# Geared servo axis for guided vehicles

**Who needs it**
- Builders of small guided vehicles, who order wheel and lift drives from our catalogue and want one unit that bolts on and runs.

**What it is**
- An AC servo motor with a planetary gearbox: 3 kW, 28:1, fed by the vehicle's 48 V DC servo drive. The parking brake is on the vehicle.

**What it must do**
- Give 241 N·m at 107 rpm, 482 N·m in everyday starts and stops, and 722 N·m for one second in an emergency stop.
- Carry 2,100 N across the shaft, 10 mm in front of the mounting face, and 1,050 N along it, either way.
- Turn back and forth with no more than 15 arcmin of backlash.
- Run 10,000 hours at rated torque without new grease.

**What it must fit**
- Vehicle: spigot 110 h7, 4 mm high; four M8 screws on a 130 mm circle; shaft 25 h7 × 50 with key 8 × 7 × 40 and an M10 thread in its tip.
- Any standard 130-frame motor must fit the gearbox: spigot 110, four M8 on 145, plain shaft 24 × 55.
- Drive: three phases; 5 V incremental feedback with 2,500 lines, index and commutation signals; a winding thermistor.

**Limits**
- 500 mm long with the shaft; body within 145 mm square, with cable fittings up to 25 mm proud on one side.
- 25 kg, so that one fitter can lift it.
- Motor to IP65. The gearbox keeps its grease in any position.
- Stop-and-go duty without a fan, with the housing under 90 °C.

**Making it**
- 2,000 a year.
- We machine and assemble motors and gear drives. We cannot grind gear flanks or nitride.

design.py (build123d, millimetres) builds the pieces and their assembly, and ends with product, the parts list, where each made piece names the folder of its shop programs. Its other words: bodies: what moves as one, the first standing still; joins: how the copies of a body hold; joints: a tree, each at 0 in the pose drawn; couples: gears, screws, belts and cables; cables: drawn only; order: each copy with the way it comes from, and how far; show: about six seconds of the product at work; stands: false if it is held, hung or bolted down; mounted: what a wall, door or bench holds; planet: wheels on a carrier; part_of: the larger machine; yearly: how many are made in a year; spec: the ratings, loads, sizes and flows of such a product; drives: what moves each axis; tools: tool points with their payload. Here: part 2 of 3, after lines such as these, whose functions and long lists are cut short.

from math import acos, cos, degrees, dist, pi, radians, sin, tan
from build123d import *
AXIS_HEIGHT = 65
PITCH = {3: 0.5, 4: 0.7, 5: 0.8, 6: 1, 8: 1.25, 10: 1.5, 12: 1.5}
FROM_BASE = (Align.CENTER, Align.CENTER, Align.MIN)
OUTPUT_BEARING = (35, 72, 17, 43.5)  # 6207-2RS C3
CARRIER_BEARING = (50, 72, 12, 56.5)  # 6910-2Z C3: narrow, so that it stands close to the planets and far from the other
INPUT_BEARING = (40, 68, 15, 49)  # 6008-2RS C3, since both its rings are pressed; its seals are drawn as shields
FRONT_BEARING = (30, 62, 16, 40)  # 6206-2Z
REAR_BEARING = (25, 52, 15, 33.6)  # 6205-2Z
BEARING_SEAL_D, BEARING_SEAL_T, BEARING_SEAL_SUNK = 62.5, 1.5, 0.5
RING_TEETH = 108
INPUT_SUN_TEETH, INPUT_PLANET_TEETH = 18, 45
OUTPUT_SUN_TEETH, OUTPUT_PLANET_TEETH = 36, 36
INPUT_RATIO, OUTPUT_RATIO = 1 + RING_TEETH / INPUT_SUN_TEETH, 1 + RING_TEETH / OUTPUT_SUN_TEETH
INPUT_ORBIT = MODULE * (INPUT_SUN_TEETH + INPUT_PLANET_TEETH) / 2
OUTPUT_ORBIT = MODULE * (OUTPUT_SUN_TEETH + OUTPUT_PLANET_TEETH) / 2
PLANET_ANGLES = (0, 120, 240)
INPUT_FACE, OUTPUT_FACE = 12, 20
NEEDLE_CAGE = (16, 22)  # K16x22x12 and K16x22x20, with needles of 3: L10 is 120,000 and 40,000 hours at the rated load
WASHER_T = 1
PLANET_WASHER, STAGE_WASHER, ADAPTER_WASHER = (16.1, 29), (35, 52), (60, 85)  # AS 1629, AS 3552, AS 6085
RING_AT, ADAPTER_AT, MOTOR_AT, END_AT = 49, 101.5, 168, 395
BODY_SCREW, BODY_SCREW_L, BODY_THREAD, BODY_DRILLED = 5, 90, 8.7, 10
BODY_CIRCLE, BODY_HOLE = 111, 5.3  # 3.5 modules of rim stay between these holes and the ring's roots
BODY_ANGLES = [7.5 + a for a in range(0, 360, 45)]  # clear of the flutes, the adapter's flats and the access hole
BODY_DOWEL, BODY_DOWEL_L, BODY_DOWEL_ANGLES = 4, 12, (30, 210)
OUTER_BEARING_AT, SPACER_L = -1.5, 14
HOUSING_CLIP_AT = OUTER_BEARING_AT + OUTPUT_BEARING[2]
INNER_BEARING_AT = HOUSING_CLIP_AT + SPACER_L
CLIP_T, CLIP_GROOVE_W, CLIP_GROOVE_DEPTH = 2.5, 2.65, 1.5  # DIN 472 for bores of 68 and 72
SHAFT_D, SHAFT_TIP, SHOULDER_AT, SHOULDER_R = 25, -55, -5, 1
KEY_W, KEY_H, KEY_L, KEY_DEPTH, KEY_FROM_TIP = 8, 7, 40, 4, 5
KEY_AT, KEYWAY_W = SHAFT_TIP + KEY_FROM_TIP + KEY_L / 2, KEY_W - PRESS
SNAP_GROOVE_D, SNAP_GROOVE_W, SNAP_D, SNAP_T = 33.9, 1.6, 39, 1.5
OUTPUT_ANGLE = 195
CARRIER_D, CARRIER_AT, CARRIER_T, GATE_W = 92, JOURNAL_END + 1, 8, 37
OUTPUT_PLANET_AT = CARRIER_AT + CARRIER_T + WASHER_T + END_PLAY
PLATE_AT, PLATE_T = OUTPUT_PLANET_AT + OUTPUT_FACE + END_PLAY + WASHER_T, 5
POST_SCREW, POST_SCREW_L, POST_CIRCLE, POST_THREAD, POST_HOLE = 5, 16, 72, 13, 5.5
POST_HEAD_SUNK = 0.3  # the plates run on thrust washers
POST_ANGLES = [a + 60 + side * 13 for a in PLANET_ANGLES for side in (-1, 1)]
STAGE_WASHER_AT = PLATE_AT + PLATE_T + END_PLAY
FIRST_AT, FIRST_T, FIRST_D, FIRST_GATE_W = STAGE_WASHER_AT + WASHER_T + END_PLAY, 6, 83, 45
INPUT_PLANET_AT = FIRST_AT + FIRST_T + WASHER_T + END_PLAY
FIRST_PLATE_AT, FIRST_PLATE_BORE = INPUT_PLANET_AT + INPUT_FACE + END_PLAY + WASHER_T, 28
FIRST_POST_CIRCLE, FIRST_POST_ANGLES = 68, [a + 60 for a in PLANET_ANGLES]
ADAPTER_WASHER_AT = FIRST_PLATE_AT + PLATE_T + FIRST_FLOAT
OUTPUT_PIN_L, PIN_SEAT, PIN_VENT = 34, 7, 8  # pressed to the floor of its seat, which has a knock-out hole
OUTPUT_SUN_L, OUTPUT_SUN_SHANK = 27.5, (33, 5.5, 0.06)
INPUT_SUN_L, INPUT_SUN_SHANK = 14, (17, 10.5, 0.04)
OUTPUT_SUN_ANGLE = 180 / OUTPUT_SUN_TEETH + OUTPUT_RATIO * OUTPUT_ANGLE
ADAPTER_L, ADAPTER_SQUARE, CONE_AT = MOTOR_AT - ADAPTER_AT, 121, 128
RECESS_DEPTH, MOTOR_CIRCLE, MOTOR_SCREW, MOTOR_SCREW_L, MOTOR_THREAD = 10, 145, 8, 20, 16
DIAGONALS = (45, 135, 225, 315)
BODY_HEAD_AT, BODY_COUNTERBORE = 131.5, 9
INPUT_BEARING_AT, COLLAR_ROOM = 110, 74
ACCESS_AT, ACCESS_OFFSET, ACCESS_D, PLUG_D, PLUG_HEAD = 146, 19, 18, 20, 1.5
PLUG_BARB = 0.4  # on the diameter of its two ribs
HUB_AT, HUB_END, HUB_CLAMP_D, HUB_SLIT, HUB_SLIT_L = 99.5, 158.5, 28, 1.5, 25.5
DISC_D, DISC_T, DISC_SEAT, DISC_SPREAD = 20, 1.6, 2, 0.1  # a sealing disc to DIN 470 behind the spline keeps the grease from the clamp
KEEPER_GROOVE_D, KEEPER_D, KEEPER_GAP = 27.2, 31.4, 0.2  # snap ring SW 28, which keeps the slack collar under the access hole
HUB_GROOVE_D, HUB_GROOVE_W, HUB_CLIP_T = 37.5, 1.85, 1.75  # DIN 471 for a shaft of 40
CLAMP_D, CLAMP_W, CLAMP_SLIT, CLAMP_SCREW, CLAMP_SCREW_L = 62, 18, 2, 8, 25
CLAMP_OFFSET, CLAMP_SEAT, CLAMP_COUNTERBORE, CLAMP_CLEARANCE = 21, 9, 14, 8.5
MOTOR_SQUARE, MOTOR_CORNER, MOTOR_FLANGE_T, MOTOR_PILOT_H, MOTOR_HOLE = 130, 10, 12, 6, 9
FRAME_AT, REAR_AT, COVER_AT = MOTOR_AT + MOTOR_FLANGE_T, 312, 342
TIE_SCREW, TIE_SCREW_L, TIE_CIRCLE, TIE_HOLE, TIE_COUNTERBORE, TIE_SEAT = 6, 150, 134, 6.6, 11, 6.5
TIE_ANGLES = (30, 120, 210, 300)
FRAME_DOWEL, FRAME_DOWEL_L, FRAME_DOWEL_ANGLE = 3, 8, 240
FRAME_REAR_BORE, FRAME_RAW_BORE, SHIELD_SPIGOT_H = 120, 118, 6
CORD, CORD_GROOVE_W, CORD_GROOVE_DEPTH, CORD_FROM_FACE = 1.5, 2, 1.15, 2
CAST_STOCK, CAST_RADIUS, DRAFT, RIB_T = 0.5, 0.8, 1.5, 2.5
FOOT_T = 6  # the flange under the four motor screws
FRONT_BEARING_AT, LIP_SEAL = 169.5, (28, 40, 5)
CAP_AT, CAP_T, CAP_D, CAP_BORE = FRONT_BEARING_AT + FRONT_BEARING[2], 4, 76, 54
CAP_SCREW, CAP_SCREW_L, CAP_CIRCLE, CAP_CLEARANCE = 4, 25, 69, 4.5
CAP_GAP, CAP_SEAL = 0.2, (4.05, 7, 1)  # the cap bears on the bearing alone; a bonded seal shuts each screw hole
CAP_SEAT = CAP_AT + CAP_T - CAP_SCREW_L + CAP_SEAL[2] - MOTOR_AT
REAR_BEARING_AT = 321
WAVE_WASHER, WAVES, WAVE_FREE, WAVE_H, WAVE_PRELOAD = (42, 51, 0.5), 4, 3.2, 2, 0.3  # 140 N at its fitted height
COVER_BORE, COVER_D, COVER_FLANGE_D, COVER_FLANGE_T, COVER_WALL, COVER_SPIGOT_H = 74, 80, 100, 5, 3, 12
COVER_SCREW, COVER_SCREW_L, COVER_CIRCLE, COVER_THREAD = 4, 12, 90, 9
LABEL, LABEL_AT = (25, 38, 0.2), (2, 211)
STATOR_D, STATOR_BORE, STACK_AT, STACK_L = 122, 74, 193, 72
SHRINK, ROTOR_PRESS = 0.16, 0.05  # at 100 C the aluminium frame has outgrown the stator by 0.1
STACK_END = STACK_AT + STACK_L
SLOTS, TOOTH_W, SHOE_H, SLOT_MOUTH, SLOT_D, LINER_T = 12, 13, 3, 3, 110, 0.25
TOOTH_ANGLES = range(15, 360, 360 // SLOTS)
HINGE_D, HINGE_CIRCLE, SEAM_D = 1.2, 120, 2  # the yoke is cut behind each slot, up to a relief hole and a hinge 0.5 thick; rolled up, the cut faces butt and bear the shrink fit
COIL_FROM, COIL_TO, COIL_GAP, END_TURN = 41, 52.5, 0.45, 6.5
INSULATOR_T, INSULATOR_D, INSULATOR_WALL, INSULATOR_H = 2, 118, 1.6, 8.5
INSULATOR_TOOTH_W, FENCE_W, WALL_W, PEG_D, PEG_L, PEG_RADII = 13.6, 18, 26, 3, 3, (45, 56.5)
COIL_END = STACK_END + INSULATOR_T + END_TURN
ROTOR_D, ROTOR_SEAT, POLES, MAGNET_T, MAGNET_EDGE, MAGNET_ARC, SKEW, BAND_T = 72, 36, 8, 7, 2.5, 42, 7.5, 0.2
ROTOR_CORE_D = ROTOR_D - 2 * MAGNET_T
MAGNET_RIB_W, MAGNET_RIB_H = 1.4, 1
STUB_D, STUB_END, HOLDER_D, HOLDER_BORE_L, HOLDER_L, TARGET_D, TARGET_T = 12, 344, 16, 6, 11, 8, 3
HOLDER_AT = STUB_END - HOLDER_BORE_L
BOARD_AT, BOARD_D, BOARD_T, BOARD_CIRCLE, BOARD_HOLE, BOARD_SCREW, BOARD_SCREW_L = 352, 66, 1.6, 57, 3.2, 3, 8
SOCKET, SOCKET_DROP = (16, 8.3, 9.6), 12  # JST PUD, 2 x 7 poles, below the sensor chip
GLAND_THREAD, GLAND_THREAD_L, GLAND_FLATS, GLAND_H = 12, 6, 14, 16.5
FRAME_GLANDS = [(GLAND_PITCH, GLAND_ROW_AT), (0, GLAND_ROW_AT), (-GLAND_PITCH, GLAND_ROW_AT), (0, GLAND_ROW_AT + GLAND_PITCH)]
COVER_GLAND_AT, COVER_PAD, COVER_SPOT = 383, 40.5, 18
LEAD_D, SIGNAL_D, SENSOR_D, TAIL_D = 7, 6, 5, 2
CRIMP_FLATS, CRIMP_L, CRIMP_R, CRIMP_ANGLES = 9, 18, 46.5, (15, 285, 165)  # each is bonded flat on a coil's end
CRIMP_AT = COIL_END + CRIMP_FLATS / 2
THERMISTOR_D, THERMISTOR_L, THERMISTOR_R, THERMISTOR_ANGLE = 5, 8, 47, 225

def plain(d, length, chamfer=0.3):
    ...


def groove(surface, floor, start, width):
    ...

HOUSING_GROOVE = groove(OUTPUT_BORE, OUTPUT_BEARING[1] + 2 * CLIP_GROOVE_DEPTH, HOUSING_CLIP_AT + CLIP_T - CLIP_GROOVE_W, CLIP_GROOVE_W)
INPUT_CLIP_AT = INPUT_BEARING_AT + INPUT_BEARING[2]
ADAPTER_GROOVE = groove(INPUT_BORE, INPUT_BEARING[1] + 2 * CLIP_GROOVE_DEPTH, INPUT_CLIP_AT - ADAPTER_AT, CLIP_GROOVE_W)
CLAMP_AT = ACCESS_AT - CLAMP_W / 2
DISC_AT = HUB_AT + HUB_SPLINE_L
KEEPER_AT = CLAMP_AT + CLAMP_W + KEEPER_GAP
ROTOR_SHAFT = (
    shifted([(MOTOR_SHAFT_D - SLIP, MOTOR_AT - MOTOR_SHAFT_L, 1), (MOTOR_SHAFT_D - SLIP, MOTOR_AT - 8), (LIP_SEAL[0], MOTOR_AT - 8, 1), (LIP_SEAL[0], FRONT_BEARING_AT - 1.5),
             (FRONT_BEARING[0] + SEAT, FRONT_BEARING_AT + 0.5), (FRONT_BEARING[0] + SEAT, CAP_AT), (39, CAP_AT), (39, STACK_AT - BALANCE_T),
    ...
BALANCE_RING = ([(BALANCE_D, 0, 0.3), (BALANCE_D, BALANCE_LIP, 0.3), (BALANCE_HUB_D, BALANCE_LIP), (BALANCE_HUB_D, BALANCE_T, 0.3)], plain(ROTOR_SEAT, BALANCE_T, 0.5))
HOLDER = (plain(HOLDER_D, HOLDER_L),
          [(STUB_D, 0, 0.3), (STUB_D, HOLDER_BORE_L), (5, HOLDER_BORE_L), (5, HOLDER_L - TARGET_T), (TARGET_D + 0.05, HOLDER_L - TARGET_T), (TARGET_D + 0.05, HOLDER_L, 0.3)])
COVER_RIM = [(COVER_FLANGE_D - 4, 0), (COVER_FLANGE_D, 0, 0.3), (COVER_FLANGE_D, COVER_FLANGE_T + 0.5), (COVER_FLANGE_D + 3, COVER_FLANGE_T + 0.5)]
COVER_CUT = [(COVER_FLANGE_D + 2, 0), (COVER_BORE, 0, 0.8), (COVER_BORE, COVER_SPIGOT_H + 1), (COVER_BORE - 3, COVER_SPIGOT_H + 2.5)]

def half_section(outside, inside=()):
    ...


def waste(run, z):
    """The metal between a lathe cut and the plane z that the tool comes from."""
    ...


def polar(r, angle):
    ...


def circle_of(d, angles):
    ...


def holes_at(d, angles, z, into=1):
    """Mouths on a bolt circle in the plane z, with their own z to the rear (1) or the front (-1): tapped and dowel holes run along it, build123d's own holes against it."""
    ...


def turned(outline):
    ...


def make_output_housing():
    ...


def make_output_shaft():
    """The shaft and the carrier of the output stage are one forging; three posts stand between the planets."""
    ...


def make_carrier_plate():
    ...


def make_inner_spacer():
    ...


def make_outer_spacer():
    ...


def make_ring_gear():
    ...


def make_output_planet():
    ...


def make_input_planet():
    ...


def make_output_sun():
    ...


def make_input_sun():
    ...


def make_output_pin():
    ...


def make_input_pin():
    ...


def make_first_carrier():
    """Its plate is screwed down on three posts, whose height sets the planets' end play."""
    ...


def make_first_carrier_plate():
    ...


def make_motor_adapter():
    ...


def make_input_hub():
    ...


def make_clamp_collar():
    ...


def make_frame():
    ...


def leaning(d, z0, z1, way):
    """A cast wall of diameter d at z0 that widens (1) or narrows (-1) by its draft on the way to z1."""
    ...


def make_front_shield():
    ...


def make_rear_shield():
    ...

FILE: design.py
def cover_casting():
    length = END_AT - COVER_AT
    outside = [*leaning(COVER_FLANGE_D + 2 * CAST_STOCK, -CAST_STOCK, COVER_FLANGE_T, -1), *leaning(COVER_D, COVER_FLANGE_T, length, -1), (0, length)]
    inside = [*leaning(COVER_BORE - 0.6, -CAST_STOCK, length - COVER_WALL, -1), (0, length - COVER_WALL)]
    with BuildPart() as piece:
        with BuildSketch(Plane.XY.offset(COVER_FLANGE_T - 1)):
            with Locations((0, COVER_PAD - 3)):
                RectangleRounded(COVER_SPOT + 5, 9.6, 2)
        extrude(amount=length - COVER_FLANGE_T + 0.5, taper=1)
        revolve(half_section([(0, -CAST_STOCK), *inside]), Axis.Z, mode=Mode.SUBTRACT)
        with BuildSketch(Plane.XZ) as wall:
            with BuildLine():
                Polyline(*[(d / 2, z) for d, z in [*outside, *reversed(inside)]], close=True)
            make_face()
            fillet([v for v in wall.vertices() if v.X > 1 and v.Y > length - 1], 2.5)
        revolve(axis=Axis.Z)
    return piece.part


def make_encoder_cover():
    with BuildPart() as piece:
        add(cover_casting())
        for run in (COVER_CUT, COVER_RIM):
            revolve(waste(run, -10), Axis.Z, mode=Mode.SUBTRACT)
        with holes_at(COVER_CIRCLE, DIAGONALS, 0):
            Hole(CAP_CLEARANCE / 2, COVER_FLANGE_T + 1)
        with Locations(Plane(origin=(0, COVER_PAD + 3, COVER_GLAND_AT - COVER_AT), z_dir=(0, 1, 0))):
            CounterBoreHole(GLAND_THREAD / 2, COVER_SPOT / 2, 3, 12)
    return piece.part


def make_bearing_cap():
    with BuildPart() as piece:
        with BuildSketch():
            Circle(CAP_D / 2)
            Circle(CAP_BORE / 2, mode=Mode.SUBTRACT)
            with Locations(*circle_of(CAP_CIRCLE, DIAGONALS)):
                Circle(CAP_SCREW / 2, mode=Mode.SUBTRACT)
        extrude(amount=CAP_T)
    return piece.part


def make_rotor_shaft():
    return turned(ROTOR_SHAFT)


def make_balance_ring():
    return turned(BALANCE_RING)


def make_magnet_holder():
    return turned(HOLDER)


def make_end_insulator():
    """Covers one end of the tooth on +x; a fence inside and a wall outside keep the end turns in place."""
    fence, wall = COIL_FROM - 0.3 - INSULATOR_WALL, COIL_TO + 0.3
    with BuildPart() as piece:
        with BuildSketch():
            for x, width in ((fence, INSULATOR_TOOTH_W), (wall, WALL_W)):
                with Locations((x, 0)):
                    Rectangle(INSULATOR_D / 2, width, align=(Align.MIN, Align.CENTER))
            Circle(INSULATOR_D / 2, mode=Mode.INTERSECT)
        extrude(amount=INSULATOR_T)
        with BuildSketch():
            for x, width in ((fence, FENCE_W), (wall, WALL_W)):
                with Locations((x, 0)):
                    Rectangle(INSULATOR_WALL, width, align=(Align.MIN, Align.CENTER))
        extrude(amount=INSULATOR_H, taper=0.7)
        with Locations(*[Plane(origin=(r, 0, 0), z_dir=(0, 0, -1)) for r in PEG_RADII]):
            Cone(PEG_D / 2 - 0.05, PEG_D / 2 - 0.15, PEG_L, align=FROM_BASE)
    return piece.part


def make_encoder_board():
    with BuildPart() as piece:
        with BuildSketch():
            Circle(BOARD_D / 2)
            with Locations(*circle_of(BOARD_CIRCLE, DIAGONALS)):
                Circle(BOARD_HOLE / 2, mode=Mode.SUBTRACT)
        extrude(amount=BOARD_T)
    return piece.part


# ---------------------------------------------------------------- bought parts


def slot_section():
    """The slot that lies on +x, without its mouth."""
    with BuildSketch() as sketch:
        Circle(SLOT_D / 2)
        Circle(STATOR_BORE / 2 + SHOE_H, mode=Mode.SUBTRACT)
        apex = TOOTH_W / 2 / sin(radians(180 / SLOTS))
        with Locations((apex, 0)):
            Polygon((0, 0), polar(SLOT_D, -180 / SLOTS), polar(SLOT_D, 180 / SLOTS), align=None, mode=Mode.INTERSECT)
    return sketch.sketch


def make_stator_core():
    """A chain of twelve hinged teeth. It is wound lying straight, when its slot mouths are 15 wide and the needle has a lane of 4 between
    full coils; then it is rolled up until all twelve joints of its yoke are shut, and its ends are welded in a sunk seam on +x."""
    # the joints have no gap, so only their relief holes are drawn
    with BuildPart() as piece:
        with BuildSketch():
            Circle((STATOR_D + SHRINK) / 2)
            Circle(STATOR_BORE / 2, mode=Mode.SUBTRACT)
            with PolarLocations(0, SLOTS):
                add(slot_section(), mode=Mode.SUBTRACT)
            with PolarLocations(STATOR_BORE / 2 + SHOE_H / 2, SLOTS):
                Rectangle(2 * SHOE_H, SLOT_MOUTH, mode=Mode.SUBTRACT)
            with Locations(*circle_of(HINGE_CIRCLE, [a + 180 / SLOTS for a in TOOTH_ANGLES[:-1]])):
                Circle(HINGE_D / 2, mode=Mode.SUBTRACT)
            with Locations((STATOR_D / 2, 0)):
                Circle(SEAM_D / 2, mode=Mode.SUBTRACT)
        extrude(amount=STACK_L)
        for r in PEG_RADII:
            for z, out in ((0, -1), (STACK_L, 1)):
                with holes_at(2 * r, TOOTH_ANGLES, z, out):
                    Hole(PEG_D / 2, PEG_L + 0.5)
    return piece.part


def make_slot_liner():
    """Lines half of the slot on +x: one tooth's flank, shoe and yoke. Turned end for end it fits the tooth's other side."""
    with BuildPart() as piece:
        with BuildSketch():
            add(slot_section())
            offset(amount=-LINER_T, kind=Kind.INTERSECTION, mode=Mode.SUBTRACT)
            with Locations((STATOR_BORE / 2 + SHOE_H, 0)):
                Rectangle(SHOE_H, SLOT_MOUTH, mode=Mode.SUBTRACT)
            with Locations((0, -LINER_T)):
                Rectangle(SLOT_D, SLOT_D, align=(Align.MIN, Align.MIN), mode=Mode.SUBTRACT)
        extrude(amount=STACK_L)
    return piece.part


def make_coil():
    """15 turns of parallel strands round the tooth on +x."""
    # the turns are drawn as one block
    window = STACK_L + 2 * INSULATOR_T
    with BuildPart() as piece:
        for x in (COIL_FROM, COIL_TO):
            half = x * tan(radians(180 / SLOTS)) - COIL_GAP
            with BuildSketch(Plane.YZ.offset(x)):
                RectangleRounded(2 * half, window + 2 * END_TURN, half - INSULATOR_TOOTH_W / 2 + 1)
        loft(ruled=True)
        Box(SLOT_D + 2, INSULATOR_TOOTH_W, window, mode=Mode.SUBTRACT)
    return piece.part


def tube(bore, outside, length):
    return turned(([(outside, 0), (outside, length)], [(bore, 0), (bore, length)]))


def make_rotor_core():
    """Ribs between the poles place the magnets; those of the rear half are turned by the skew."""
    with BuildPart() as piece:
        add(tube(ROTOR_SEAT, ROTOR_CORE_D, STACK_L))
        for row in (0, 1):
            with BuildSketch(Plane.XY.offset(row * STACK_L / 2)):
                with PolarLocations(ROTOR_CORE_D / 2, POLES, 180 / POLES + row * SKEW):
                    Rectangle(2 * MAGNET_RIB_H, MAGNET_RIB_W)
            extrude(amount=STACK_L / 2)
    return piece.part


def make_magnet():
    """Thick in the middle and thin at the edges, for a sine-shaped field and little cogging."""
    seat, half = ROTOR_CORE_D / 2, MAGNET_ARC / 2
    with BuildPart() as piece:
        with BuildSketch():
            with BuildLine():
                ThreePointArc(polar(seat, -half), (seat, 0), polar(seat, half))
                ThreePointArc(polar(seat + MAGNET_EDGE, -half), (ROTOR_D / 2, 0), polar(seat + MAGNET_EDGE, half))
                for a in (-half, half):
                    Line(polar(seat, a), polar(seat + MAGNET_EDGE, a))
            make_face()
        extrude(amount=STACK_L / 2)
    return piece.part


def ball_track(bearing):
    """Radius of the pitch circle, and of a ball."""
    return (bearing[0] + bearing[1]) / 4, 0.14 * (bearing[1] - bearing[0])


def inner_ring(bearing):
    """The inner ring with its balls."""
    # the ball cage is left out
    bore, _, width, shoulder = bearing
    track, ball = ball_track(bearing)
    with BuildPart() as piece:
        revolve(half_section([(shoulder, 0), (shoulder, width)], plain(bore, width, 1)), Axis.Z)
        with Locations((0, 0, width / 2)):
            with PolarLocations(track, int(1.8 * track / ball)):
                Sphere(ball, rotation=(0, 0, 90))
    return piece.part


def outer_ring(bearing, seal_d=0):
    """The outer ring with its raceway, and with its shields unless seals of seal_d are set into it."""
    _, outside, width, shoulder = bearing
    track, ball = ball_track(bearing)
    land, lip, sunk = seal_d or 4 * track - shoulder, shoulder + 0.6, BEARING_SEAL_SUNK
    shields = [] if seal_d else [*groove(land, lip, sunk, sunk), *groove(land, lip, width - 2 * sunk, sunk)]
    with BuildPart() as piece:
        revolve(half_section(plain(outside, width, 1.2), [(land, 0), *shields, (land, width)]), Axis.Z)
        with Locations((0, 0, width / 2)):
            Torus(track, ball + 0.04, mode=Mode.SUBTRACT)
    return piece.part


def retaining_ring(groove_d, free_d, lug_d, thickness):
    """An open ring from its groove to free_d; lugs with plier holes reach lug_d."""
    with BuildPart() as piece:
        with BuildSketch():
            Circle(max(groove_d, free_d) / 2)
            Circle(min(groove_d, free_d) / 2, mode=Mode.SUBTRACT)
            Rectangle(groove_d, 3, align=(Align.MIN, Align.CENTER), mode=Mode.SUBTRACT)
            if lug_d:
                lug = abs(lug_d - groove_d) / 4 - 0.3
                with Locations(*[polar((groove_d + lug_d) / 4, way * degrees((lug + 1.7) * 4 / (groove_d + lug_d))) for way in (-1, 1)]):
                    Circle(lug)
                    Circle(1.25, mode=Mode.SUBTRACT)
        extrude(amount=thickness)
    return piece.part


def make_wave_washer():
    # drawn nearly as it sits, WAVE_PRELOAD into the bearing, and not at its free height
    *diameters, sheet = WAVE_WASHER
    swing = (WAVE_H + WAVE_PRELOAD - sheet) / 2
    rims = [Edge.make_spline([Vector(*polar(d / 2, a), swing * (1 + cos(radians(WAVES * a)))) for a in range(0, 360, 15)], periodic=True) for d in diameters]
    with BuildPart() as piece:
        add(Solid.extrude(Face.make_surface_from_curves(*rims), Vector(0, 0, sheet)))
    return piece.part


def make_lip_seal():
    """Its lip and open side are toward +z, and face the gearbox's grease."""
    shaft, outside, width = LIP_SEAL
    return turned(([(outside, 0, 0.5), (outside, width, 0.3)],
                   [(shaft + 0.6, 0), (shaft + 0.6, 1.5), (shaft - 0.4, width - 1.3), (shaft + 1.2, width - 0.3), (shaft + 3.5, width - 0.3), (shaft + 3.5, 1.5), (outside - 3, 1.5), (outside - 3, width)]))


def make_sealing_disc():
    """It comes domed, and spreads into its seat as it is pressed flat."""
    # drawn flat, with the least of its spread
    return turned((plain(DISC_D + DISC_SPREAD, DISC_T, 0.2), plain(0, DISC_T)))


def o_ring(bore):
    with BuildPart() as piece:
        Torus((bore + CORD) / 2, CORD / 2)
    return piece.part


def socket_screw(d, length, head="cap"):
    across, socket = {3: (5.5, 2.5), 4: (7, 3), 5: (8.5, 4), 6: (10, 5), 8: (13, 6)}[d]
    tip = [(0, -length), (d, -length, 0.12 * d)]
    crown, outline = {
        "cap": (d, [(d, 0), (across, 0), (across, d, 0.1 * d), (0, d)]),
        "button": (0.55 * d, [(d, 0), (1.9 * d, 0), (1.9 * d, 0.1 * d), (1.5 * d, 0.4 * d), (d, 0.55 * d), (0, 0.55 * d)]),
        "countersunk": (0, [(d, -0.62 * d), (2.24 * d, 0), (0, 0)])}[head]
    with BuildPart() as piece:
        revolve(half_section(tip + outline), Axis.Z)
        with BuildSketch(Plane.XY.offset(crown)):
            RegularPolygon((socket if head == "cap" else 0.6 * d) / 2, 6, major_radius=False)
        extrude(amount=-d * (0.55 if head == "cap" else 0.35), mode=Mode.SUBTRACT)
    return piece.part


def dowel(d, length):
    return turned((plain(d, length, 0.1 * d), plain(0, length)))


def make_key():
    with BuildPart() as piece:
        with BuildSketch(Plane.YZ):
            SlotOverall(KEY_L, KEY_W, rotation=90)
        extrude(amount=KEY_H)
        chamfer(piece.faces().sort_by(Axis.X)[-1].edges(), 0.3)
    return piece.part


def make_access_plug():
    barbs = [(d, z + dz) for z in (3.5, 6.5) for d, dz in ((ACCESS_D - 0.2, 0), (ACCESS_D + PLUG_BARB, 0), (ACCESS_D + PLUG_BARB, 0.5), (ACCESS_D - 0.2, 2.5))]
    return turned(([(PLUG_D - 0.2, 0), (PLUG_D - 0.2, PLUG_HEAD), (ACCESS_D - 0.2, PLUG_HEAD), *barbs],
                   [(0, 0), (0, PLUG_HEAD), (ACCESS_D - 3, PLUG_HEAD), (ACCESS_D - 3, 9)]))


def make_gland(cable_d):
    """Body and cap nut as tightened, with the insert closed on the cable: the thread points to -z."""
    corners = GLAND_FLATS / cos(radians(30))
    with BuildPart() as piece:
        for start, height in ((0, 3), (4.5, 5.5)):
            with BuildSketch(Plane.XY.offset(start)):
                RegularPolygon(GLAND_FLATS / 2, 6, major_radius=False)
            extrude(amount=height)
        revolve(half_section([(0, 0), (corners + 1, 0), (corners + 1, 2), (GLAND_FLATS, 3), (GLAND_FLATS, 4.5), (corners + 1, 5.5), (corners + 1, 9), (GLAND_FLATS - 0.4, 10), (0, 10)]), Axis.Z, mode=Mode.INTERSECT)
        with Locations((0, 0, -GLAND_THREAD_L)):
            Cylinder(GLAND_THREAD / 2, GLAND_THREAD_L + 5, align=FROM_BASE)
        with Locations((0, 0, 9)):
            Cylinder(GLAND_FLATS / 2 - 0.3, GLAND_H - 9, align=FROM_BASE)
        fillet(piece.edges().sort_by(Axis.Z)[-1], 2)
        Hole(cable_d / 2)
    return piece.part


def make_phase_crimp():
    """As pressed to a hexagon and sleeved, lying along y on one of its flats."""
    with BuildPart() as piece:
        with BuildSketch(Plane.XZ):
            RegularPolygon(CRIMP_FLATS / 2, 6, major_radius=False)
            Circle(LEAD_D / 2 + 0.05, mode=Mode.SUBTRACT)
        extrude(amount=CRIMP_L / 2, both=True)
    return piece.part


def make_socket():
    with BuildPart() as piece:
        Box(*SOCKET, align=FROM_BASE)
        with BuildSketch(Plane.XY.offset(SOCKET[2])):
            Rectangle(SOCKET[0] - 1.4, SOCKET[1] - 2.6)
            with Locations((0, SOCKET[1] / 2 - 1.3)):
                Rectangle(4, 1.4)
        extrude(amount=2.6 - SOCKET[2], mode=Mode.SUBTRACT)
    return piece.part


def make_board_plug():
    with BuildPart() as piece:
        with BuildSketch():
            Rectangle(SOCKET[0] - 1.4 + 0.04, SOCKET[1] - 2.65)
            with Locations((0, SOCKET[1] / 2 - 1.35)):
                Rectangle(3.8, 1.3)
        extrude(amount=8.5)
    return piece.part


def make_signal_plug():
    """Along +x from the cable's end: ribbed boot, hood with a latch in each side, shroud."""
    with BuildPart() as piece:
        for x, w, h in ((0, 7.5, 7.5), (10, 12, 12.5)):
            with BuildSketch(Plane.YZ.offset(x)):
                RectangleRounded(w, h, 3)
        loft()
        for x, side in ((3, 10), (6.5, 11.7)):
            with BuildSketch(Plane.YZ.offset(x)):
                RectangleRounded(side, side, 3.5)
            extrude(amount=1.5)
        for x, length, w, h, r in ((10, 17, 15, 14, 2), (27, 21.5, 14, 13.2, 0.8)):
            with BuildSketch(Plane.YZ.offset(x)):
                RectangleRounded(w, h, r)
            extrude(amount=length)
        with Locations((20, -7.5, 0), (20, 7.5, 0)):
            Box(9, 2, 7)
        with BuildSketch(piece.faces().sort_by(Axis.X)[-1]):
            Rectangle(11, 11)
        extrude(amount=-10, mode=Mode.SUBTRACT)
    return piece.part


def cable_tie(high, deep):
    """A closed strap round +x with its head below."""
    with BuildPart() as piece:
        with BuildSketch(Plane.YZ):
            RectangleRounded(deep + 2, high + 2, 0.45 * min(high, deep) + 1)
            with Locations((0, -high / 2 - 2)):
                Rectangle(5, 4)
            RectangleRounded(deep, high, 0.45 * min(high, deep), mode=Mode.SUBTRACT)
        extrude(amount=1.7, both=True)
        with Locations((0, 0, -high / 2 - 2.5)):
            Box(6, 5.5, 3.5)
    return piece.part


def make_label():
    with BuildPart() as piece:
        with BuildSketch():
            RectangleRounded(LABEL[0], LABEL[1], 2)
        extrude(amount=LABEL[2])
    return piece.part


# ---------------------------------------------------------------- places

REARWARD, FORWARD, ABOVE = (0, 1, 0), (0, -1, 0), (0, 0, 1)
TOP = AXIS_HEIGHT + MOTOR_SQUARE / 2
END_FOR_END = Rot(180, 0, 0)


def spot(r, angle, station):
    x, y = polar(r, angle)
    return -x, station, AXIS_HEIGHT + y


def at(station, turn=0, r=0, angle=0):
    return Plane(origin=spot(r, angle, station), x_dir=(-1, 0, 0), z_dir=REARWARD).location * Rot(0, 0, turn)


def facing_front(station, r=0, angle=0):
    return at(station, 0, r, angle) * Rot(0, 180, 0)


def planets_at(station, orbit, carrier, teeth=RING_TEETH):
    """The three planets of a carrier, each rolled into mesh with the ring."""
    return [at(station, (carrier + a) * (1 - RING_TEETH / teeth), orbit, carrier + a) for a in PLANET_ANGLES]


def output_planets_at(station, teeth=RING_TEETH):
    return planets_at(station, OUTPUT_ORBIT, OUTPUT_ANGLE, teeth)


def input_planets_at(station, teeth=RING_TEETH):
    return planets_at(station, INPUT_ORBIT, 0, teeth)


CORD_AT = CORD_FROM_FACE + CORD_GROOVE_W / 2
PLUG_AT = BOARD_AT + BOARD_T + 2.6
SIGNAL_PLUG_AT, SIGNAL_PLUG_RISE = (82, 269, 208), 12.5

if __name__ == "__main__":
    bearing_seal = tube(OUTPUT_BEARING[3] + 0.1, BEARING_SEAL_D, BEARING_SEAL_T)
    output_planet, input_planet, output_pin, input_pin = make_output_planet(), make_input_planet(), make_output_pin(), make_input_pin()
    output_needles, input_needles = (tube(*NEEDLE_CAGE, face) for face in (OUTPUT_FACE, INPUT_FACE))  # drawn as the room that the needles fill
    planet_washer = tube(*PLANET_WASHER, WASHER_T)
    post_screw, body_screw = socket_screw(POST_SCREW, POST_SCREW_L, "countersunk"), socket_screw(BODY_SCREW, BODY_SCREW_L)
    motor_screw, tie_screw = socket_screw(MOTOR_SCREW, MOTOR_SCREW_L), socket_screw(TIE_SCREW, TIE_SCREW_L)
    cap_screw, cover_screw = socket_screw(CAP_SCREW, CAP_SCREW_L, "button"), socket_screw(COVER_SCREW, COVER_SCREW_L)
    board_screw, cap_seal = socket_screw(BOARD_SCREW, BOARD_SCREW_L), tube(*CAP_SEAL)
    body_dowel, frame_dowel = dowel(BODY_DOWEL, BODY_DOWEL_L), dowel(FRAME_DOWEL, FRAME_DOWEL_L)
    insulator, liner, coil, magnet, balance_ring = make_end_insulator(), make_slot_liner(), make_coil(), make_magnet(), make_balance_ring()
    gland, crimp = make_gland(LEAD_D), make_phase_crimp()

    assembly = Compound(children=[
        at(0) * make_output_housing(),  # Output housing-1
        at(HOUSING_CLIP_AT, 270) * retaining_ring(HOUSING_GROOVE[1][0], 63.5, 59.4, CLIP_T),  # Housing circlip-1
        at(HOUSING_CLIP_AT + CLIP_T) * make_outer_spacer(),  # Outer spacer-1
        at(HOUSING_CLIP_AT) * make_inner_spacer(),  # Inner spacer-1
        at(OUTER_BEARING_AT) * outer_ring(OUTPUT_BEARING, BEARING_SEAL_D),  # Output bearing outer-1
        at(OUTER_BEARING_AT) * inner_ring(OUTPUT_BEARING),  # Output bearing inner-1
        *[at(OUTER_BEARING_AT + z) * bearing_seal for z in (BEARING_SEAL_SUNK, OUTPUT_BEARING[2] - BEARING_SEAL_SUNK - BEARING_SEAL_T)],  # Output bearing seal
        at(INNER_BEARING_AT) * outer_ring(CARRIER_BEARING),  # Carrier bearing outer-1
        at(INNER_BEARING_AT) * inner_ring(CARRIER_BEARING),  # Carrier bearing inner-1
        at(0, OUTPUT_ANGLE) * make_output_shaft(),  # Output shaft-1
        at(OUTER_BEARING_AT - SNAP_T, 270) * retaining_ring(SNAP_GROOVE_D, SNAP_D, 0, SNAP_T),  # Snap ring-1

        at(KEY_AT, OUTPUT_ANGLE, SHAFT_D / 2 - KEY_DEPTH, OUTPUT_ANGLE) * make_key(),  # Key-1
        *[place * output_pin for place in output_planets_at(CARRIER_AT + CARRIER_T - PIN_SEAT)],  # Output pin
        *[place * output_planet for place in output_planets_at(OUTPUT_PLANET_AT, OUTPUT_PLANET_TEETH)],  # Output planet
        *[place * output_needles for place in output_planets_at(OUTPUT_PLANET_AT)],  # Output needle cage
        *[place * planet_washer for y in (CARRIER_AT + CARRIER_T, PLATE_AT - WASHER_T) for place in output_planets_at(y)],  # Planet washer
        at(PLATE_AT, OUTPUT_ANGLE) * make_carrier_plate(),  # Carrier plate-1
        *[at(PLATE_AT + PLATE_T - POST_HEAD_SUNK, 0, POST_CIRCLE / 2, OUTPUT_ANGLE + a) * post_screw for a in POST_ANGLES],  # Post screw
        at(RING_AT) * make_ring_gear(),  # Ring gear-1
        *[at(y - BODY_DOWEL_L / 2, 0, BODY_CIRCLE / 2, a) * body_dowel for y in (RING_AT, ADAPTER_AT) for a in BODY_DOWEL_ANGLES],  # Body dowel
        at(STAGE_WASHER_AT) * tube(*STAGE_WASHER, WASHER_T),  # Stage washer-1
        at(FIRST_AT - OUTPUT_SUN_L, OUTPUT_SUN_ANGLE) * make_output_sun(),  # Output sun-1
        at(FIRST_AT) * make_first_carrier(),  # First carrier-1
        *[place * input_pin for place in input_planets_at(FIRST_AT)],  # Input pin
        *[place * input_planet for place in input_planets_at(INPUT_PLANET_AT, INPUT_PLANET_TEETH)],  # Input planet
        *[place * input_needles for place in input_planets_at(INPUT_PLANET_AT)],  # Input needle cage
        *[place * planet_washer for y in (FIRST_AT + FIRST_T, FIRST_PLATE_AT - WASHER_T) for place in input_planets_at(y)],  # Planet washer
        at(FIRST_PLATE_AT) * make_first_carrier_plate(),  # First carrier plate-1
        *[at(FIRST_PLATE_AT + PLATE_T - POST_HEAD_SUNK, 0, FIRST_POST_CIRCLE / 2, a) * post_screw for a in FIRST_POST_ANGLES],  # Post screw
        at(ADAPTER_WASHER_AT) * tube(*ADAPTER_WASHER, WASHER_T),  # Adapter washer-1
        at(ADAPTER_AT) * make_motor_adapter(),  # Motor adapter-1
        *[at(BODY_HEAD_AT, 0, BODY_CIRCLE / 2, a) * body_screw for a in BODY_ANGLES],  # Body screw
        at(INPUT_BEARING_AT) * outer_ring(INPUT_BEARING),  # Input bearing outer-1
        at(INPUT_BEARING_AT) * inner_ring(INPUT_BEARING),  # Input bearing inner-1
        at(INPUT_CLIP_AT, 90) * retaining_ring(ADAPTER_GROOVE[1][0], 59.5, 55.4, CLIP_T),  # Adapter circlip-1
        at(INPUT_CLIP_AT, 90) * retaining_ring(HUB_GROOVE_D, 45.5, 49.5, HUB_CLIP_T),  # Hub circlip-1
        at(HUB_AT - INPUT_SUN_L) * make_input_sun(),  # Input sun-1
        at(HUB_AT) * make_input_hub(),  # Input hub-1
        at(DISC_AT) * make_sealing_disc(),  # Sealing disc-1
        at(CLAMP_AT) * make_clamp_collar(),  # Clamp collar-1
        Pos(-CLAMP_OFFSET, ACCESS_AT, AXIS_HEIGHT + CLAMP_SEAT) * socket_screw(CLAMP_SCREW, CLAMP_SCREW_L),  # Clamp screw-1
        at(KEEPER_AT, 90) * retaining_ring(KEEPER_GROOVE_D, KEEPER_D, 0, SNAP_T),  # Collar snap ring-1
        Pos(-ACCESS_OFFSET, ACCESS_AT, AXIS_HEIGHT + ADAPTER_SQUARE / 2) * Rot(180, 0, 0) * make_access_plug(),  # Access plug-1
        *[at(MOTOR_AT + FOOT_T, 0, MOTOR_CIRCLE / 2, a) * motor_screw for a in DIAGONALS],  # Motor screw
        at(MOTOR_AT) * make_front_shield(),  # Front shield-1
        facing_front(MOTOR_AT - MOTOR_PILOT_H + LIP_SEAL[2]) * make_lip_seal(),  # Lip seal-1
        at(FRONT_BEARING_AT) * outer_ring(FRONT_BEARING),  # Front bearing outer-1
        at(FRONT_BEARING_AT) * inner_ring(FRONT_BEARING),  # Front bearing inner-1
        at(CAP_AT) * make_bearing_cap(),  # Bearing cap-1
        *[facing_front(MOTOR_AT + CAP_SEAT, CAP_CIRCLE / 2, a) * cap_seal for a in DIAGONALS],  # Cap screw washer
        *[facing_front(MOTOR_AT + CAP_SEAT - CAP_SEAL[2], CAP_CIRCLE / 2, a) * cap_screw for a in DIAGONALS],  # Cap screw
        at(FRAME_AT + CORD_AT) * o_ring(STATOR_D - 2 * CORD),  # Front O-ring-1
        at(FRAME_AT) * make_frame(),  # Frame-1
        *[at(y, 0, TIE_CIRCLE / 2, FRAME_DOWEL_ANGLE) * frame_dowel for y in (FRAME_AT - 3, REAR_AT + 3 - FRAME_DOWEL_L)],  # Frame dowel
        *[facing_front(MOTOR_AT + TIE_SEAT, TIE_CIRCLE / 2, a) * tie_screw for a in TIE_ANGLES],  # Tie screw
        at(STACK_AT) * make_stator_core(),  # Stator core-1
        *[at(y, a) * flip * Rot(0, 0, 180 / SLOTS) * liner for y, flip in ((STACK_AT, Rot()), (STACK_END, END_FOR_END)) for a in TOOTH_ANGLES],  # Slot liner
        *[at(y, a) * flip * insulator for y, flip in ((STACK_AT, END_FOR_END), (STACK_END, Rot())) for a in TOOTH_ANGLES],  # End insulator
        *[at(STACK_AT + STACK_L / 2, a) * coil for a in TOOTH_ANGLES],  # Coil
        at(COIL_END, 0, THERMISTOR_R, THERMISTOR_ANGLE) * dowel(THERMISTOR_D, THERMISTOR_L),  # Thermistor-1
        *[at(CRIMP_AT, a, CRIMP_R, a) * crimp for a in CRIMP_ANGLES],  # Phase crimp
        *[Pos(-x, y, TOP) * Rot(0, 0, 30) * gland for x, y in FRAME_GLANDS[:3]],  # Phase gland
        Pos(*FRAME_GLANDS[3], TOP) * make_gland(SENSOR_D),  # Sensor gland-1
        at(MOTOR_AT) * make_rotor_shaft(),  # Rotor shaft-1
        at(STACK_AT) * make_rotor_core(),  # Rotor core-1
        *[at(STACK_AT + row * STACK_L / 2, k * 360 / POLES + row * SKEW) * magnet for row in (0, 1) for k in range(POLES)],  # Magnet
        at(STACK_AT) * tube(ROTOR_D, ROTOR_D + 2 * BAND_T, STACK_L),  # Magnet band-1
        *[place * balance_ring for place in (facing_front(STACK_AT), at(STACK_END))],  # Balance ring
        at(REAR_BEARING_AT) * outer_ring(REAR_BEARING),  # Rear bearing outer-1
        at(REAR_BEARING_AT) * inner_ring(REAR_BEARING),  # Rear bearing inner-1
        at(REAR_BEARING_AT + REAR_BEARING[2] - WAVE_PRELOAD) * make_wave_washer(),  # Wave washer-1
        at(REAR_AT - CORD_AT) * o_ring(FRAME_REAR_BORE - 2 * CORD),  # Rear O-ring-1
        at(REAR_AT) * make_rear_shield(),  # Rear shield-1
        at(HOLDER_AT) * make_magnet_holder(),  # Magnet holder-1
        at(HOLDER_AT + HOLDER_L - TARGET_T) * dowel(TARGET_D, TARGET_T),  # Encoder magnet-1
        at(BOARD_AT) * make_encoder_board(),  # Encoder board-1
        *[at(BOARD_AT + BOARD_T, 0, BOARD_CIRCLE / 2, a) * board_screw for a in DIAGONALS],  # Board screw
        at(BOARD_AT + BOARD_T, 0, SOCKET_DROP, 270) * make_socket(),  # Board socket-1
        at(PLUG_AT, 0, SOCKET_DROP, 270) * make_board_plug(),  # Board plug-1
        at(COVER_AT + CORD_AT) * o_ring(COVER_BORE - 2 * CORD),  # Cover O-ring-1
        at(COVER_AT) * make_encoder_cover(),  # Encoder cover-1
        *[at(COVER_AT + COVER_FLANGE_T, 0, COVER_CIRCLE / 2, a) * cover_screw for a in DIAGONALS],  # Cover screw
        Pos(0, COVER_GLAND_AT, AXIS_HEIGHT + COVER_PAD) * make_gland(SIGNAL_D),  # Signal gland-1
        Pos(*LABEL_AT, TOP) * make_label(),  # Label-1
        Pos(16, 277, 210) * Rot(0, -30, 0) * cable_tie(17, 19),  # Arch tie-1
        Pos(74, 264, 198) * Rot(0, 6, 0) * cable_tie(23, 29),  # Upper coil tie-1
        Pos(54.5, 257, 135) * Rot(0, 38, 0) * cable_tie(23.5, 24),  # Lower coil tie-1
        Pos(*SIGNAL_PLUG_AT) * Rot(0, -SIGNAL_PLUG_RISE, 0) * make_signal_plug(),  # Signal plug-1
    ])


# ---------------------------------------------------------------- wiring


def cable(d, finish, points, start=None, end=None):
    """A cable through the points, each passed along the line between its neighbours; it rises straight through glands."""
    ways = [tuple((Vector(points[min(k + 1, len(points) - 1)]) - Vector(points[max(k - 1, 0)])).normalized()) for k in range(len(points))]
    for k in range(1, len(points)):
        if points[k][:2] == points[k - 1][:2]:
            ways[k - 1] = ways[k] = ABOVE
    ways[0], ways[-1] = start or ways[0], end or ways[-1]
    return {"d": d, "finish": finish, "through": [["frame", list(p), list(way)] for p, way in zip(points, ways)]}


def through_gland(x, y, face, below):
    return [(x, y, below), (x, y, face - GLAND_THREAD_L), (x, y, face + GLAND_H), (x, y, face + GLAND_H + 3)]


def on_crimp(phase, along, out=0, back=0):
    """A point by a crimp's axis, so far from its middle toward its lead."""
    angle = CRIMP_ANGLES[phase]
    return tuple((at(CRIMP_AT, angle, CRIMP_R, angle) * Pos(out, along if cos(radians(angle)) > 0 else -along, back)).position)


def phase_lead(phase, finish, inside, coiled):
    """Crimped on while the stator is on the bench, and drawn out through its hole as the stator goes in."""
    x, y = FRAME_GLANDS[phase]
    points = [on_crimp(phase, 0), on_crimp(phase, CRIMP_L / 2 - 2), on_crimp(phase, CRIMP_L / 2), *[spot(*p) for p in inside]]
    return cable(LEAD_D, finish, points + through_gland(-x, y, TOP, TOP - GLAND_THREAD_L - 1) + coiled)


def coil_tail(k):
    """From coil k round the outside of the end windings, below the leads, to the crimp of its phase."""
    # the tails are sleeved, laced into one bundle and varnished with the coils; the lacing isn't drawn
    phase = k % 3
    start, crimp = ((a + 270) % 360 - 270 for a in (TOOTH_ANGLES[k], CRIMP_ANGLES[phase]))
    entry = 1 if crimp > -90 else -1
    mouth = crimp - entry * 36
    side = 1 if mouth > start else -1
    radius, lane = 53.5 + 0.87 * TAIL_D * phase, COIL_END + 11 - TAIL_D * (k // 3 + phase % 2 / 2)
    points = [spot(51.3, start, COIL_END + 1), spot(51.3, start + side * 14, COIL_END + 1)]
    points += [spot(radius, a, lane) for a in range(start + side * 30, mouth + side, side * 15)]
    if side != entry:
        points.append(spot((radius + CRIMP_R) / 2, mouth + side * 2, (lane + CRIMP_AT) / 2))
    out, back = polar(TAIL_D * 0.72, 45 + 90 * (k // 3))
    return cable(TAIL_D, "copper", points + [on_crimp(phase, along, out, back) for along in (-CRIMP_L * 0.8, -CRIMP_L / 2, 0)])


def star_link(k):
    """The coils' other ends are linked from neighbour to neighbour as the star point."""
    gap = TOOTH_ANGLES[k] + 180 / SLOTS
    return cable(TAIL_D, "copper", [spot(42, gap - 9, COIL_END), spot(42, gap, COIL_END + 1.3), spot(42, gap + 9, COIL_END)])


# Inside, as (radius, angle, station), the leads keep 35 from the axis; the rear bearing passes them with a radius of 26
YELLOW_INSIDE = [(48.3, 38, 278.3), (47.4, 50, 279), (50, 64.5, 279.8)]
BLUE_INSIDE = [(46, -44, 280.5), (44.5, -20, 286), (44, 5, 291), (43.5, 27, 293), (42.5, 46, 292), (41, 61, 289.3), (40.5, 76, 284.8), (47, 86.7, 281.3)]
RED_INSIDE = [(r, 180 - angle, station) for r, angle, station in YELLOW_INSIDE]
YELLOW_COIL = [(-16, 279, 165), (-11, 276, 186), (3, 271, 206), (18, 274, 215), (36, 273, 220), (59, 274, 214), (78, 271, 202), (93, 275, 181), (100, 266, 160), (93, 256, 136),
               (75, 251, 127), (54, 249, 131), (41, 245, 149), (40, 243, 177), (52, 244, 197), (76, 257, 205), (93, 259, 201), (104, 268, 179), (102, 277, 154), (86, 282, 135)]
BLUE_COIL = [(0, 281, 161), (-5, 285, 179), (-5, 280, 198), (15, 280, 214), (37, 283, 217), (57, 278, 208), (73, 272, 195), (86, 271, 181), (89, 269, 160), (78, 264, 143),
             (58, 265, 140), (44, 267, 154), (45, 262, 176), (58, 257, 191), (75, 253, 199), (94, 250, 200), (108, 253, 186), (107, 267, 161), (94, 269, 136), (74, 262, 123),
             (52, 257, 127), (35, 254, 145), (33, 254, 170), (41, 257, 188)]
RED_COIL = [(15, 277, 162), (6, 271, 174), (2, 270, 188), (17, 272, 207), (36, 272, 212), (57, 269, 209), (76, 266, 198), (94, 262, 184), (97, 255, 168), (88, 249, 149),
            (73, 255, 137), (54, 258, 141), (45, 256, 159), (52, 253, 178), (73, 256, 192), (92, 247, 194), (106, 245, 182), (108, 250, 164), (100, 253, 151), (88, 257, 144)]
SIGNAL_COIL = [(-2, 379.5, 136), (-9, 367, 148), (-21, 339, 161), (-20, 313, 185), (-5, 290, 199), (17, 279, 206), (44, 279, 206), (63, 272, 198), (78, 263, 183), (83, 262, 165), (76, 259, 146),
               (59, 251, 142), (47, 244, 158), (47, 246, 180), (56, 255, 197), (74, 263, 206), SIGNAL_PLUG_AT]
SENSOR_COIL = [(-2, 297, 159), (-7, 294, 176), (-2, 294, 195), (16, 283, 209), (44, 287, 208), (75, 276, 199), (99, 285, 183), (109, 279, 161), (101, 265, 137), (80, 260, 131),
               (56, 258, 133), (40, 261, 151), (39, 264, 180), (50, 260, 202), (66, 257, 211), (76, 260, 210)]
SENSOR_AT = FRAME_GLANDS[3][1]
SENSOR_INSIDE = [spot(THERMISTOR_R, THERMISTOR_ANGLE, COIL_END + THERMISTOR_L), spot(46, 212, SENSOR_AT - 3), spot(44, 180, SENSOR_AT + 3), spot(40, 140, SENSOR_AT + 2), spot(44, 99, SENSOR_AT)]
SIGNAL_INSIDE = [spot(SOCKET_DROP, 270, PLUG_AT + 8.5), spot(SOCKET_DROP - 5.5, 270, COVER_GLAND_AT - 5.5), spot(6.5, 90, COVER_GLAND_AT)]


def copies(name, count, first=1):
    return [f"{name}-{k}" for k in range(first, first + count)]


def hinge(name, on, moves, r=0, angle=0, station=0):
    return {"name": name, "type": "hinge", "on": on, "moves": moves, "at": list(spot(r, angle, station)), "axis": list(REARWARD)}


def put(names, way=None, travel=40, **how):
    return {"put": [names] if isinstance(names, str) else names, **({"from": list(way), "travel": travel} if way else {}), **how}


def made(folder, material, finish, **more):
    return {"folder": folder, "material": material, "finish": finish, **more}


def bought(name, material, finish, **more):
    return {"bought": name, "material": material, "finish": finish, **more}


def ball_bearing(name, size, inner_grams, outer_grams):
    return {f"{name} {ring}": bought(f"deep groove ball bearing {size}", "bearing steel 100Cr6", "steel", grams=grams) for ring, grams in (("inner", inner_grams), ("outer", outer_grams))}


def planet_steps(stage, first_washer):
    return [put(copies(f"{stage} pin", 3), REARWARD), put(copies("Planet washer", 3, first_washer), REARWARD), put(copies(f"{stage} needle cage", 3), REARWARD),
            put(copies(f"{stage} planet", 3), REARWARD), put(copies("Planet washer", 3, first_washer + 3), REARWARD)]


def coil_at(angle):
    return f"Coil-{TOOTH_ANGLES.index(angle) + 1}"


def outward(angle):
    return -cos(radians(angle)), 0, sin(radians(angle))


GEAR_STEEL, SHAFT_STEEL, BLACK = "case-hardening steel 16MnCr5", "alloy steel 42CrMo4", "#1b1b1b paint"
RATED_TORQUE, PEAK_TORQUE, RATED_RPM, EFFICIENCY = 9.55, 28.65, 3000, 0.9
RATIO = INPUT_RATIO * OUTPUT_RATIO

product = {
    "name": "AC servo motor, 3 kW 48 V, with 28:1 planetary gearbox",
    "yearly": 2000,
    "pieces": {
        "Output housing": made("output_housing", "steel C45", "blackened steel"),
        "Output shaft": made("output_shaft", SHAFT_STEEL, "steel"),
        "Inner spacer": made("inner_spacer", "steel C45", "steel"),
        "Outer spacer": made("outer_spacer", "steel C45", "steel"),
        "Carrier plate": made("carrier_plate", "steel C45", "steel"),
        "Ring gear": made("ring_gear", SHAFT_STEEL, "#7d7565 steel"),
        "Output planet": made("output_planet", GEAR_STEEL, "steel"),
        "Input planet": made("input_planet", GEAR_STEEL, "steel"),
        "Output sun": made("output_sun", GEAR_STEEL, "steel"),
        "Input sun": made("input_sun", GEAR_STEEL, "steel"),
        "Output pin": made("output_pin", "bearing steel 100Cr6", "steel"),
        "Input pin": made("input_pin", "bearing steel 100Cr6", "steel"),
        "First carrier": made("first_carrier", SHAFT_STEEL, "steel"),
        "First carrier plate": made("first_carrier_plate", "steel C45", "steel"),
        "Motor adapter": made("motor_adapter", "aluminium 6061-T6", "aluminium"),
        "Input hub": made("input_hub", SHAFT_STEEL, "steel"),
        "Clamp collar": made("clamp_collar", "steel C45", "blackened steel"),
        "Front shield": made("front_shield", "aluminium A380", "aluminium"),
        "Bearing cap": made("bearing_cap", "steel C45", "zinc steel"),
        "Frame": made("frame", "aluminium 6063-T6", BLACK),
        "Rear shield": made("rear_shield", "aluminium A380", BLACK),
        "Encoder cover": made("encoder_cover", "aluminium A380", BLACK),
        "Rotor shaft": made("rotor_shaft", SHAFT_STEEL, "steel"),
        "Balance ring": made("balance_ring", "aluminium 6061-T6", "aluminium"),
        "End insulator": made("end_insulator", "PA6-GF30 V0", "#d8c98a plastic"),
        "Magnet holder": made("magnet_holder", "brass C360", "brass"),
        "Encoder board": made("encoder_board", "FR4", "green plastic"),
        **ball_bearing("Output bearing", "6207-2RS C3", 125, 153),
        "Output bearing seal": bought("deep groove ball bearing 6207-2RS C3", "rubber NBR", "black rubber", grams=5),
        **ball_bearing("Carrier bearing", "6910-2Z C3", 65, 68),
        **ball_bearing("Input bearing", "6008-2RS C3", 90, 105),
        **ball_bearing("Front bearing", "6206-2Z", 88, 112),
        **ball_bearing("Rear bearing", "6205-2Z", 56, 74),
        "Output needle cage": bought("needle roller and cage bearing K16x22x20", "bearing steel 100Cr6", "steel", grams=17),
        "Input needle cage": bought("needle roller and cage bearing K16x22x12", "bearing steel 100Cr6", "steel", grams=10),
        "Planet washer": bought("hardened thrust washer AS 1629", "spring steel", "steel"),
        "Stage washer": bought("hardened thrust washer AS 3552", "spring steel", "steel"),
        "Adapter washer": bought("hardened thrust washer AS 6085", "spring steel", "steel"),
        "Housing circlip": bought("circlip DIN 472 72x2.5", "spring steel", "blackened steel", flexible=True),
        "Adapter circlip": bought("circlip DIN 472 68x2.5", "spring steel", "blackened steel", flexible=True),
        "Hub circlip": bought("circlip DIN 471 40x1.75", "spring steel", "blackened steel", flexible=True),
        "Snap ring": bought("snap ring (circlip without lugs) SW 35", "spring steel", "blackened steel", flexible=True),
        "Wave washer": bought(f"wave spring washer 42x51x0.5, {WAVES} waves, free height {WAVE_FREE}", "spring steel", "blackened steel", flexible=True),
        "Collar snap ring": bought("snap ring (circlip without lugs) SW 28", "spring steel", "blackened steel", flexible=True),
        "Cap screw washer": bought("bonded sealing washer for M4, 7x1, steel with NBR lip", "mild steel S235", "zinc steel"),
        "Key": bought("parallel key DIN 6885 A 8x7x40, quenched and tempered", SHAFT_STEEL, "steel"),
        "Post screw": {"bought": f"ISO10642 M{POST_SCREW}x{POST_SCREW_L}"},
        "Body screw": {"bought": f"ISO4762 M{BODY_SCREW}x{BODY_SCREW_L}"},
        "Clamp screw": {"bought": f"ISO4762 M{CLAMP_SCREW}x{CLAMP_SCREW_L}"},
        "Motor screw": {"bought": f"ISO4762 M{MOTOR_SCREW}x{MOTOR_SCREW_L}"},
        "Cap screw": {"bought": f"ISO7380 M{CAP_SCREW}x{CAP_SCREW_L}"},
        "Tie screw": {"bought": f"ISO4762 M{TIE_SCREW}x{TIE_SCREW_L}", "finish": "blackened steel"},
        "Cover screw": {"bought": f"ISO4762 M{COVER_SCREW}x{COVER_SCREW_L}"},
        "Board screw": {"bought": f"ISO4762 M{BOARD_SCREW}x{BOARD_SCREW_L}"},
        "Body dowel": {"bought": f"ISO2338 {BODY_DOWEL}x{BODY_DOWEL_L}"},
        "Frame dowel": {"bought": f"ISO2338 {FRAME_DOWEL}x{FRAME_DOWEL_L}"},
        "Front O-ring": {"bought": f"ORING {STATOR_D - 2 * CORD:g}x{CORD}", "material": "rubber NBR"},
        "Rear O-ring": {"bought": f"ORING {FRAME_REAR_BORE - 2 * CORD:g}x{CORD}", "material": "rubber NBR"},
        "Cover O-ring": {"bought": f"ORING {COVER_BORE - 2 * CORD:g}x{CORD}", "material": "rubber NBR"},
        "Lip seal": bought("radial shaft seal 28x40x5", "rubber NBR", "black rubber", grams=6),
        "Sealing disc": bought(f"domed sealing disc DIN 470 {DISC_D}x{DISC_T}", "steel DC01", "zinc steel"),
        "Access plug": bought("ribbed hole plug 18", "PA6", "#1b1b1b plastic", flexible=True),
        "Stator core": bought("interlocked stator lamination stack 122x74x72, a chain of 12 hinged teeth, M470-50A", "silicon steel", "#55585c steel", grams=2750),
        "Rotor core": bought("interlocked rotor lamination stack 58x36x72 with two rows of magnet ribs, M470-50A", "silicon steel", "#55585c steel", grams=880),
        "Coil": bought("enamelled copper winding wire, class F", "copper", "copper", grams=85),
        "Slot liner": bought("folded aramid paper slot liner 0.25", "aramid paper", "#efe6c8 plastic", grams=0.5, flexible=True),
        "Magnet": bought("NdFeB arc magnet N38SH, nickel plated", "NdFeB", "nickel", grams=35),
        "Magnet band": bought("glass-fibre banding tape with epoxy", "glass fibre", "clear", grams=6),
        "Thermistor": bought("PTC thermistor 130 C to DIN 44081", "epoxy", "white plastic", grams=1),
        "Phase crimp": bought("sleeved copper reducing crimp, 16 to 10 mm2", "copper", "black plastic", grams=3.5),
        **{f"{name} gland": bought("nickel-plated brass cable gland M12x1.5 for 3 to 7, IP68", "brass", "chrome", grams=12,
                                   threads=[{"male": True, "d": GLAND_THREAD, "pitch": PITCH[GLAND_THREAD], "from": [0, 0, 0], "to": [0, 0, -GLAND_THREAD_L]}])
           for name in ("Phase", "Sensor", "Signal")},
        "Encoder magnet": bought("diametric NdFeB encoder magnet 8x3", "NdFeB", "nickel", grams=1),
        "Board socket": bought("keyed socket JST B14B-PUDSS, 14 poles", "PA6", "white plastic", grams=1),
        "Board plug": bought("keyed plug JST PUDP-14V-S, 14 poles", "PA6", "white plastic", grams=1),
        "Signal plug": bought("latching encoder cable plug, 14 poles", "PBT-GF30", "black plastic", grams=15),
        **{name: bought("cable tie 150x3.6", "PA6", "black plastic", flexible=True) for name in ("Arch tie", "Upper coil tie", "Lower coil tie")},
        "Label": bought("blank self-adhesive polyester label 25x38", "PET", "#c9cdd0 plastic"),
    },
    # Balls, needle cages and thrust washers creep round at speeds of their own; each is listed with a neighbour
    "bodies": {
        "frame": ["Output housing-1"],
        "output shaft": ["Output shaft-1", "Key-1", "Snap ring-1", "Inner spacer-1", "Carrier plate-1", "Output bearing inner-1", "Carrier bearing inner-1", *copies("Output pin", 3),
                         *copies("Planet washer", 6), *copies("Post screw", 6)],
        "first carrier": ["First carrier-1", "Output sun-1", "First carrier plate-1", "Stage washer-1", *copies("Input pin", 3), *copies("Planet washer", 6, 7), *copies("Post screw", 3, 7)],
        "rotor": ["Rotor shaft-1", "Rotor core-1", *copies("Magnet", 2 * POLES), "Magnet band-1", *copies("Balance ring", 2), "Front bearing inner-1", "Rear bearing inner-1",
                  "Magnet holder-1", "Encoder magnet-1", "Input hub-1", "Input sun-1", "Sealing disc-1", "Input bearing inner-1", "Hub circlip-1", "Clamp collar-1", "Clamp screw-1", "Collar snap ring-1"],
        **{f"{stage.lower()} planet {k}": [f"{stage} planet-{k}", f"{stage} needle cage-{k}"] for stage in ("Output", "Input") for k in (1, 2, 3)},
    },
    # Every screw is set with thread locker, and the ring gear's faces with sealant over its fill of grease; none of these is drawn
    "joins": [
        *[[f"{name} bearing {ring}-1", seat, "press"] for ring, seat in (("outer", "Output housing-1"), ("inner", "Output shaft-1")) for name in ("Output", "Carrier")],
        ["Housing circlip-1", "Output housing-1", "snap"], ["Snap ring-1", "Output shaft-1", "snap"], ["Key-1", "Output shaft-1", "press"],
        *[[pin, seat, "press"] for pin in copies("Output pin", 3) for seat in ("Output shaft-1", "Carrier plate-1")],
        *[[pin, seat, "press"] for pin in copies("Input pin", 3) for seat in ("First carrier-1", "First carrier plate-1")],
        *[[pin, "Ring gear-1", "press"] for pin in copies("Body dowel", 4)], *[[pin, "Frame-1", "press"] for pin in copies("Frame dowel", 2)],
        ["Output sun-1", "First carrier-1", "press"], ["Input sun-1", "Input hub-1", "press"],  # on the tips of their splines
        ["Input bearing outer-1", "Motor adapter-1", "press"], ["Input bearing inner-1", "Input hub-1", "press"],
        ["Adapter circlip-1", "Motor adapter-1", "snap"], ["Hub circlip-1", "Input hub-1", "snap"], ["Collar snap ring-1", "Input hub-1", "snap"],
        ["Access plug-1", "Motor adapter-1", "press"], ["Sealing disc-1", "Input hub-1", "press"],
        ["Clamp collar-1", "Input hub-1", "clamp"], ["Input hub-1", "Rotor shaft-1", "clamp"],  # 25 N m on the screw holds about 110 N m
        *[[name, "Rotor shaft-1", "press"] for name in ("Rotor core-1", *copies("Balance ring", 2), "Front bearing inner-1", "Rear bearing inner-1")],
        *[[name, "Rotor core-1", "glue"] for name in copies("Balance ring", 2)], ["Magnet holder-1", "Rotor shaft-1", "glue"],
        *[[name, "Rotor core-1", "glue"] for name in copies("Magnet", 2 * POLES)], ["Magnet band-1", "Magnet-1", "glue"], ["Encoder magnet-1", "Magnet holder-1", "glue"],
        ["Stator core-1", "Frame-1", "press"],  # the frame is shrunk on at 180 C
        ["Lip seal-1", "Front shield-1", "press"],
        *[[f"Coil-{k}", f"End insulator-{k + SLOTS}", "tie"] for k in range(1, SLOTS + 1)],
        *[[name, "Stator core-1", "glue"] for name in copies("Slot liner", 2 * SLOTS)],  # the impregnating varnish
        ["Thermistor-1", coil_at(THERMISTOR_ANGLE), "glue"], *[[f"Phase crimp-{k}", coil_at(a), "glue"] for k, a in enumerate(CRIMP_ANGLES, 1)],
        ["Board socket-1", "Encoder board-1", "solder"], ["Label-1", "Frame-1", "glue"],
        ["Board plug-1", "Board socket-1", "press"],  # its latch is drawn as a tight fit
    ],
    "joints": [
        hinge("output", "frame", "output shaft", station=HOUSING_CLIP_AT),
        hinge("first carrier", "frame", "first carrier", station=FIRST_AT),
        hinge("rotor", "frame", "rotor", station=STACK_AT),
        *[hinge(f"output planet {k}", "output shaft", f"output planet {k}", OUTPUT_ORBIT, OUTPUT_ANGLE + a, OUTPUT_PLANET_AT + OUTPUT_FACE / 2) for k, a in enumerate(PLANET_ANGLES, 1)],
        *[hinge(f"input planet {k}", "first carrier", f"input planet {k}", INPUT_ORBIT, a, INPUT_PLANET_AT + INPUT_FACE / 2) for k, a in enumerate(PLANET_ANGLES, 1)],
    ],
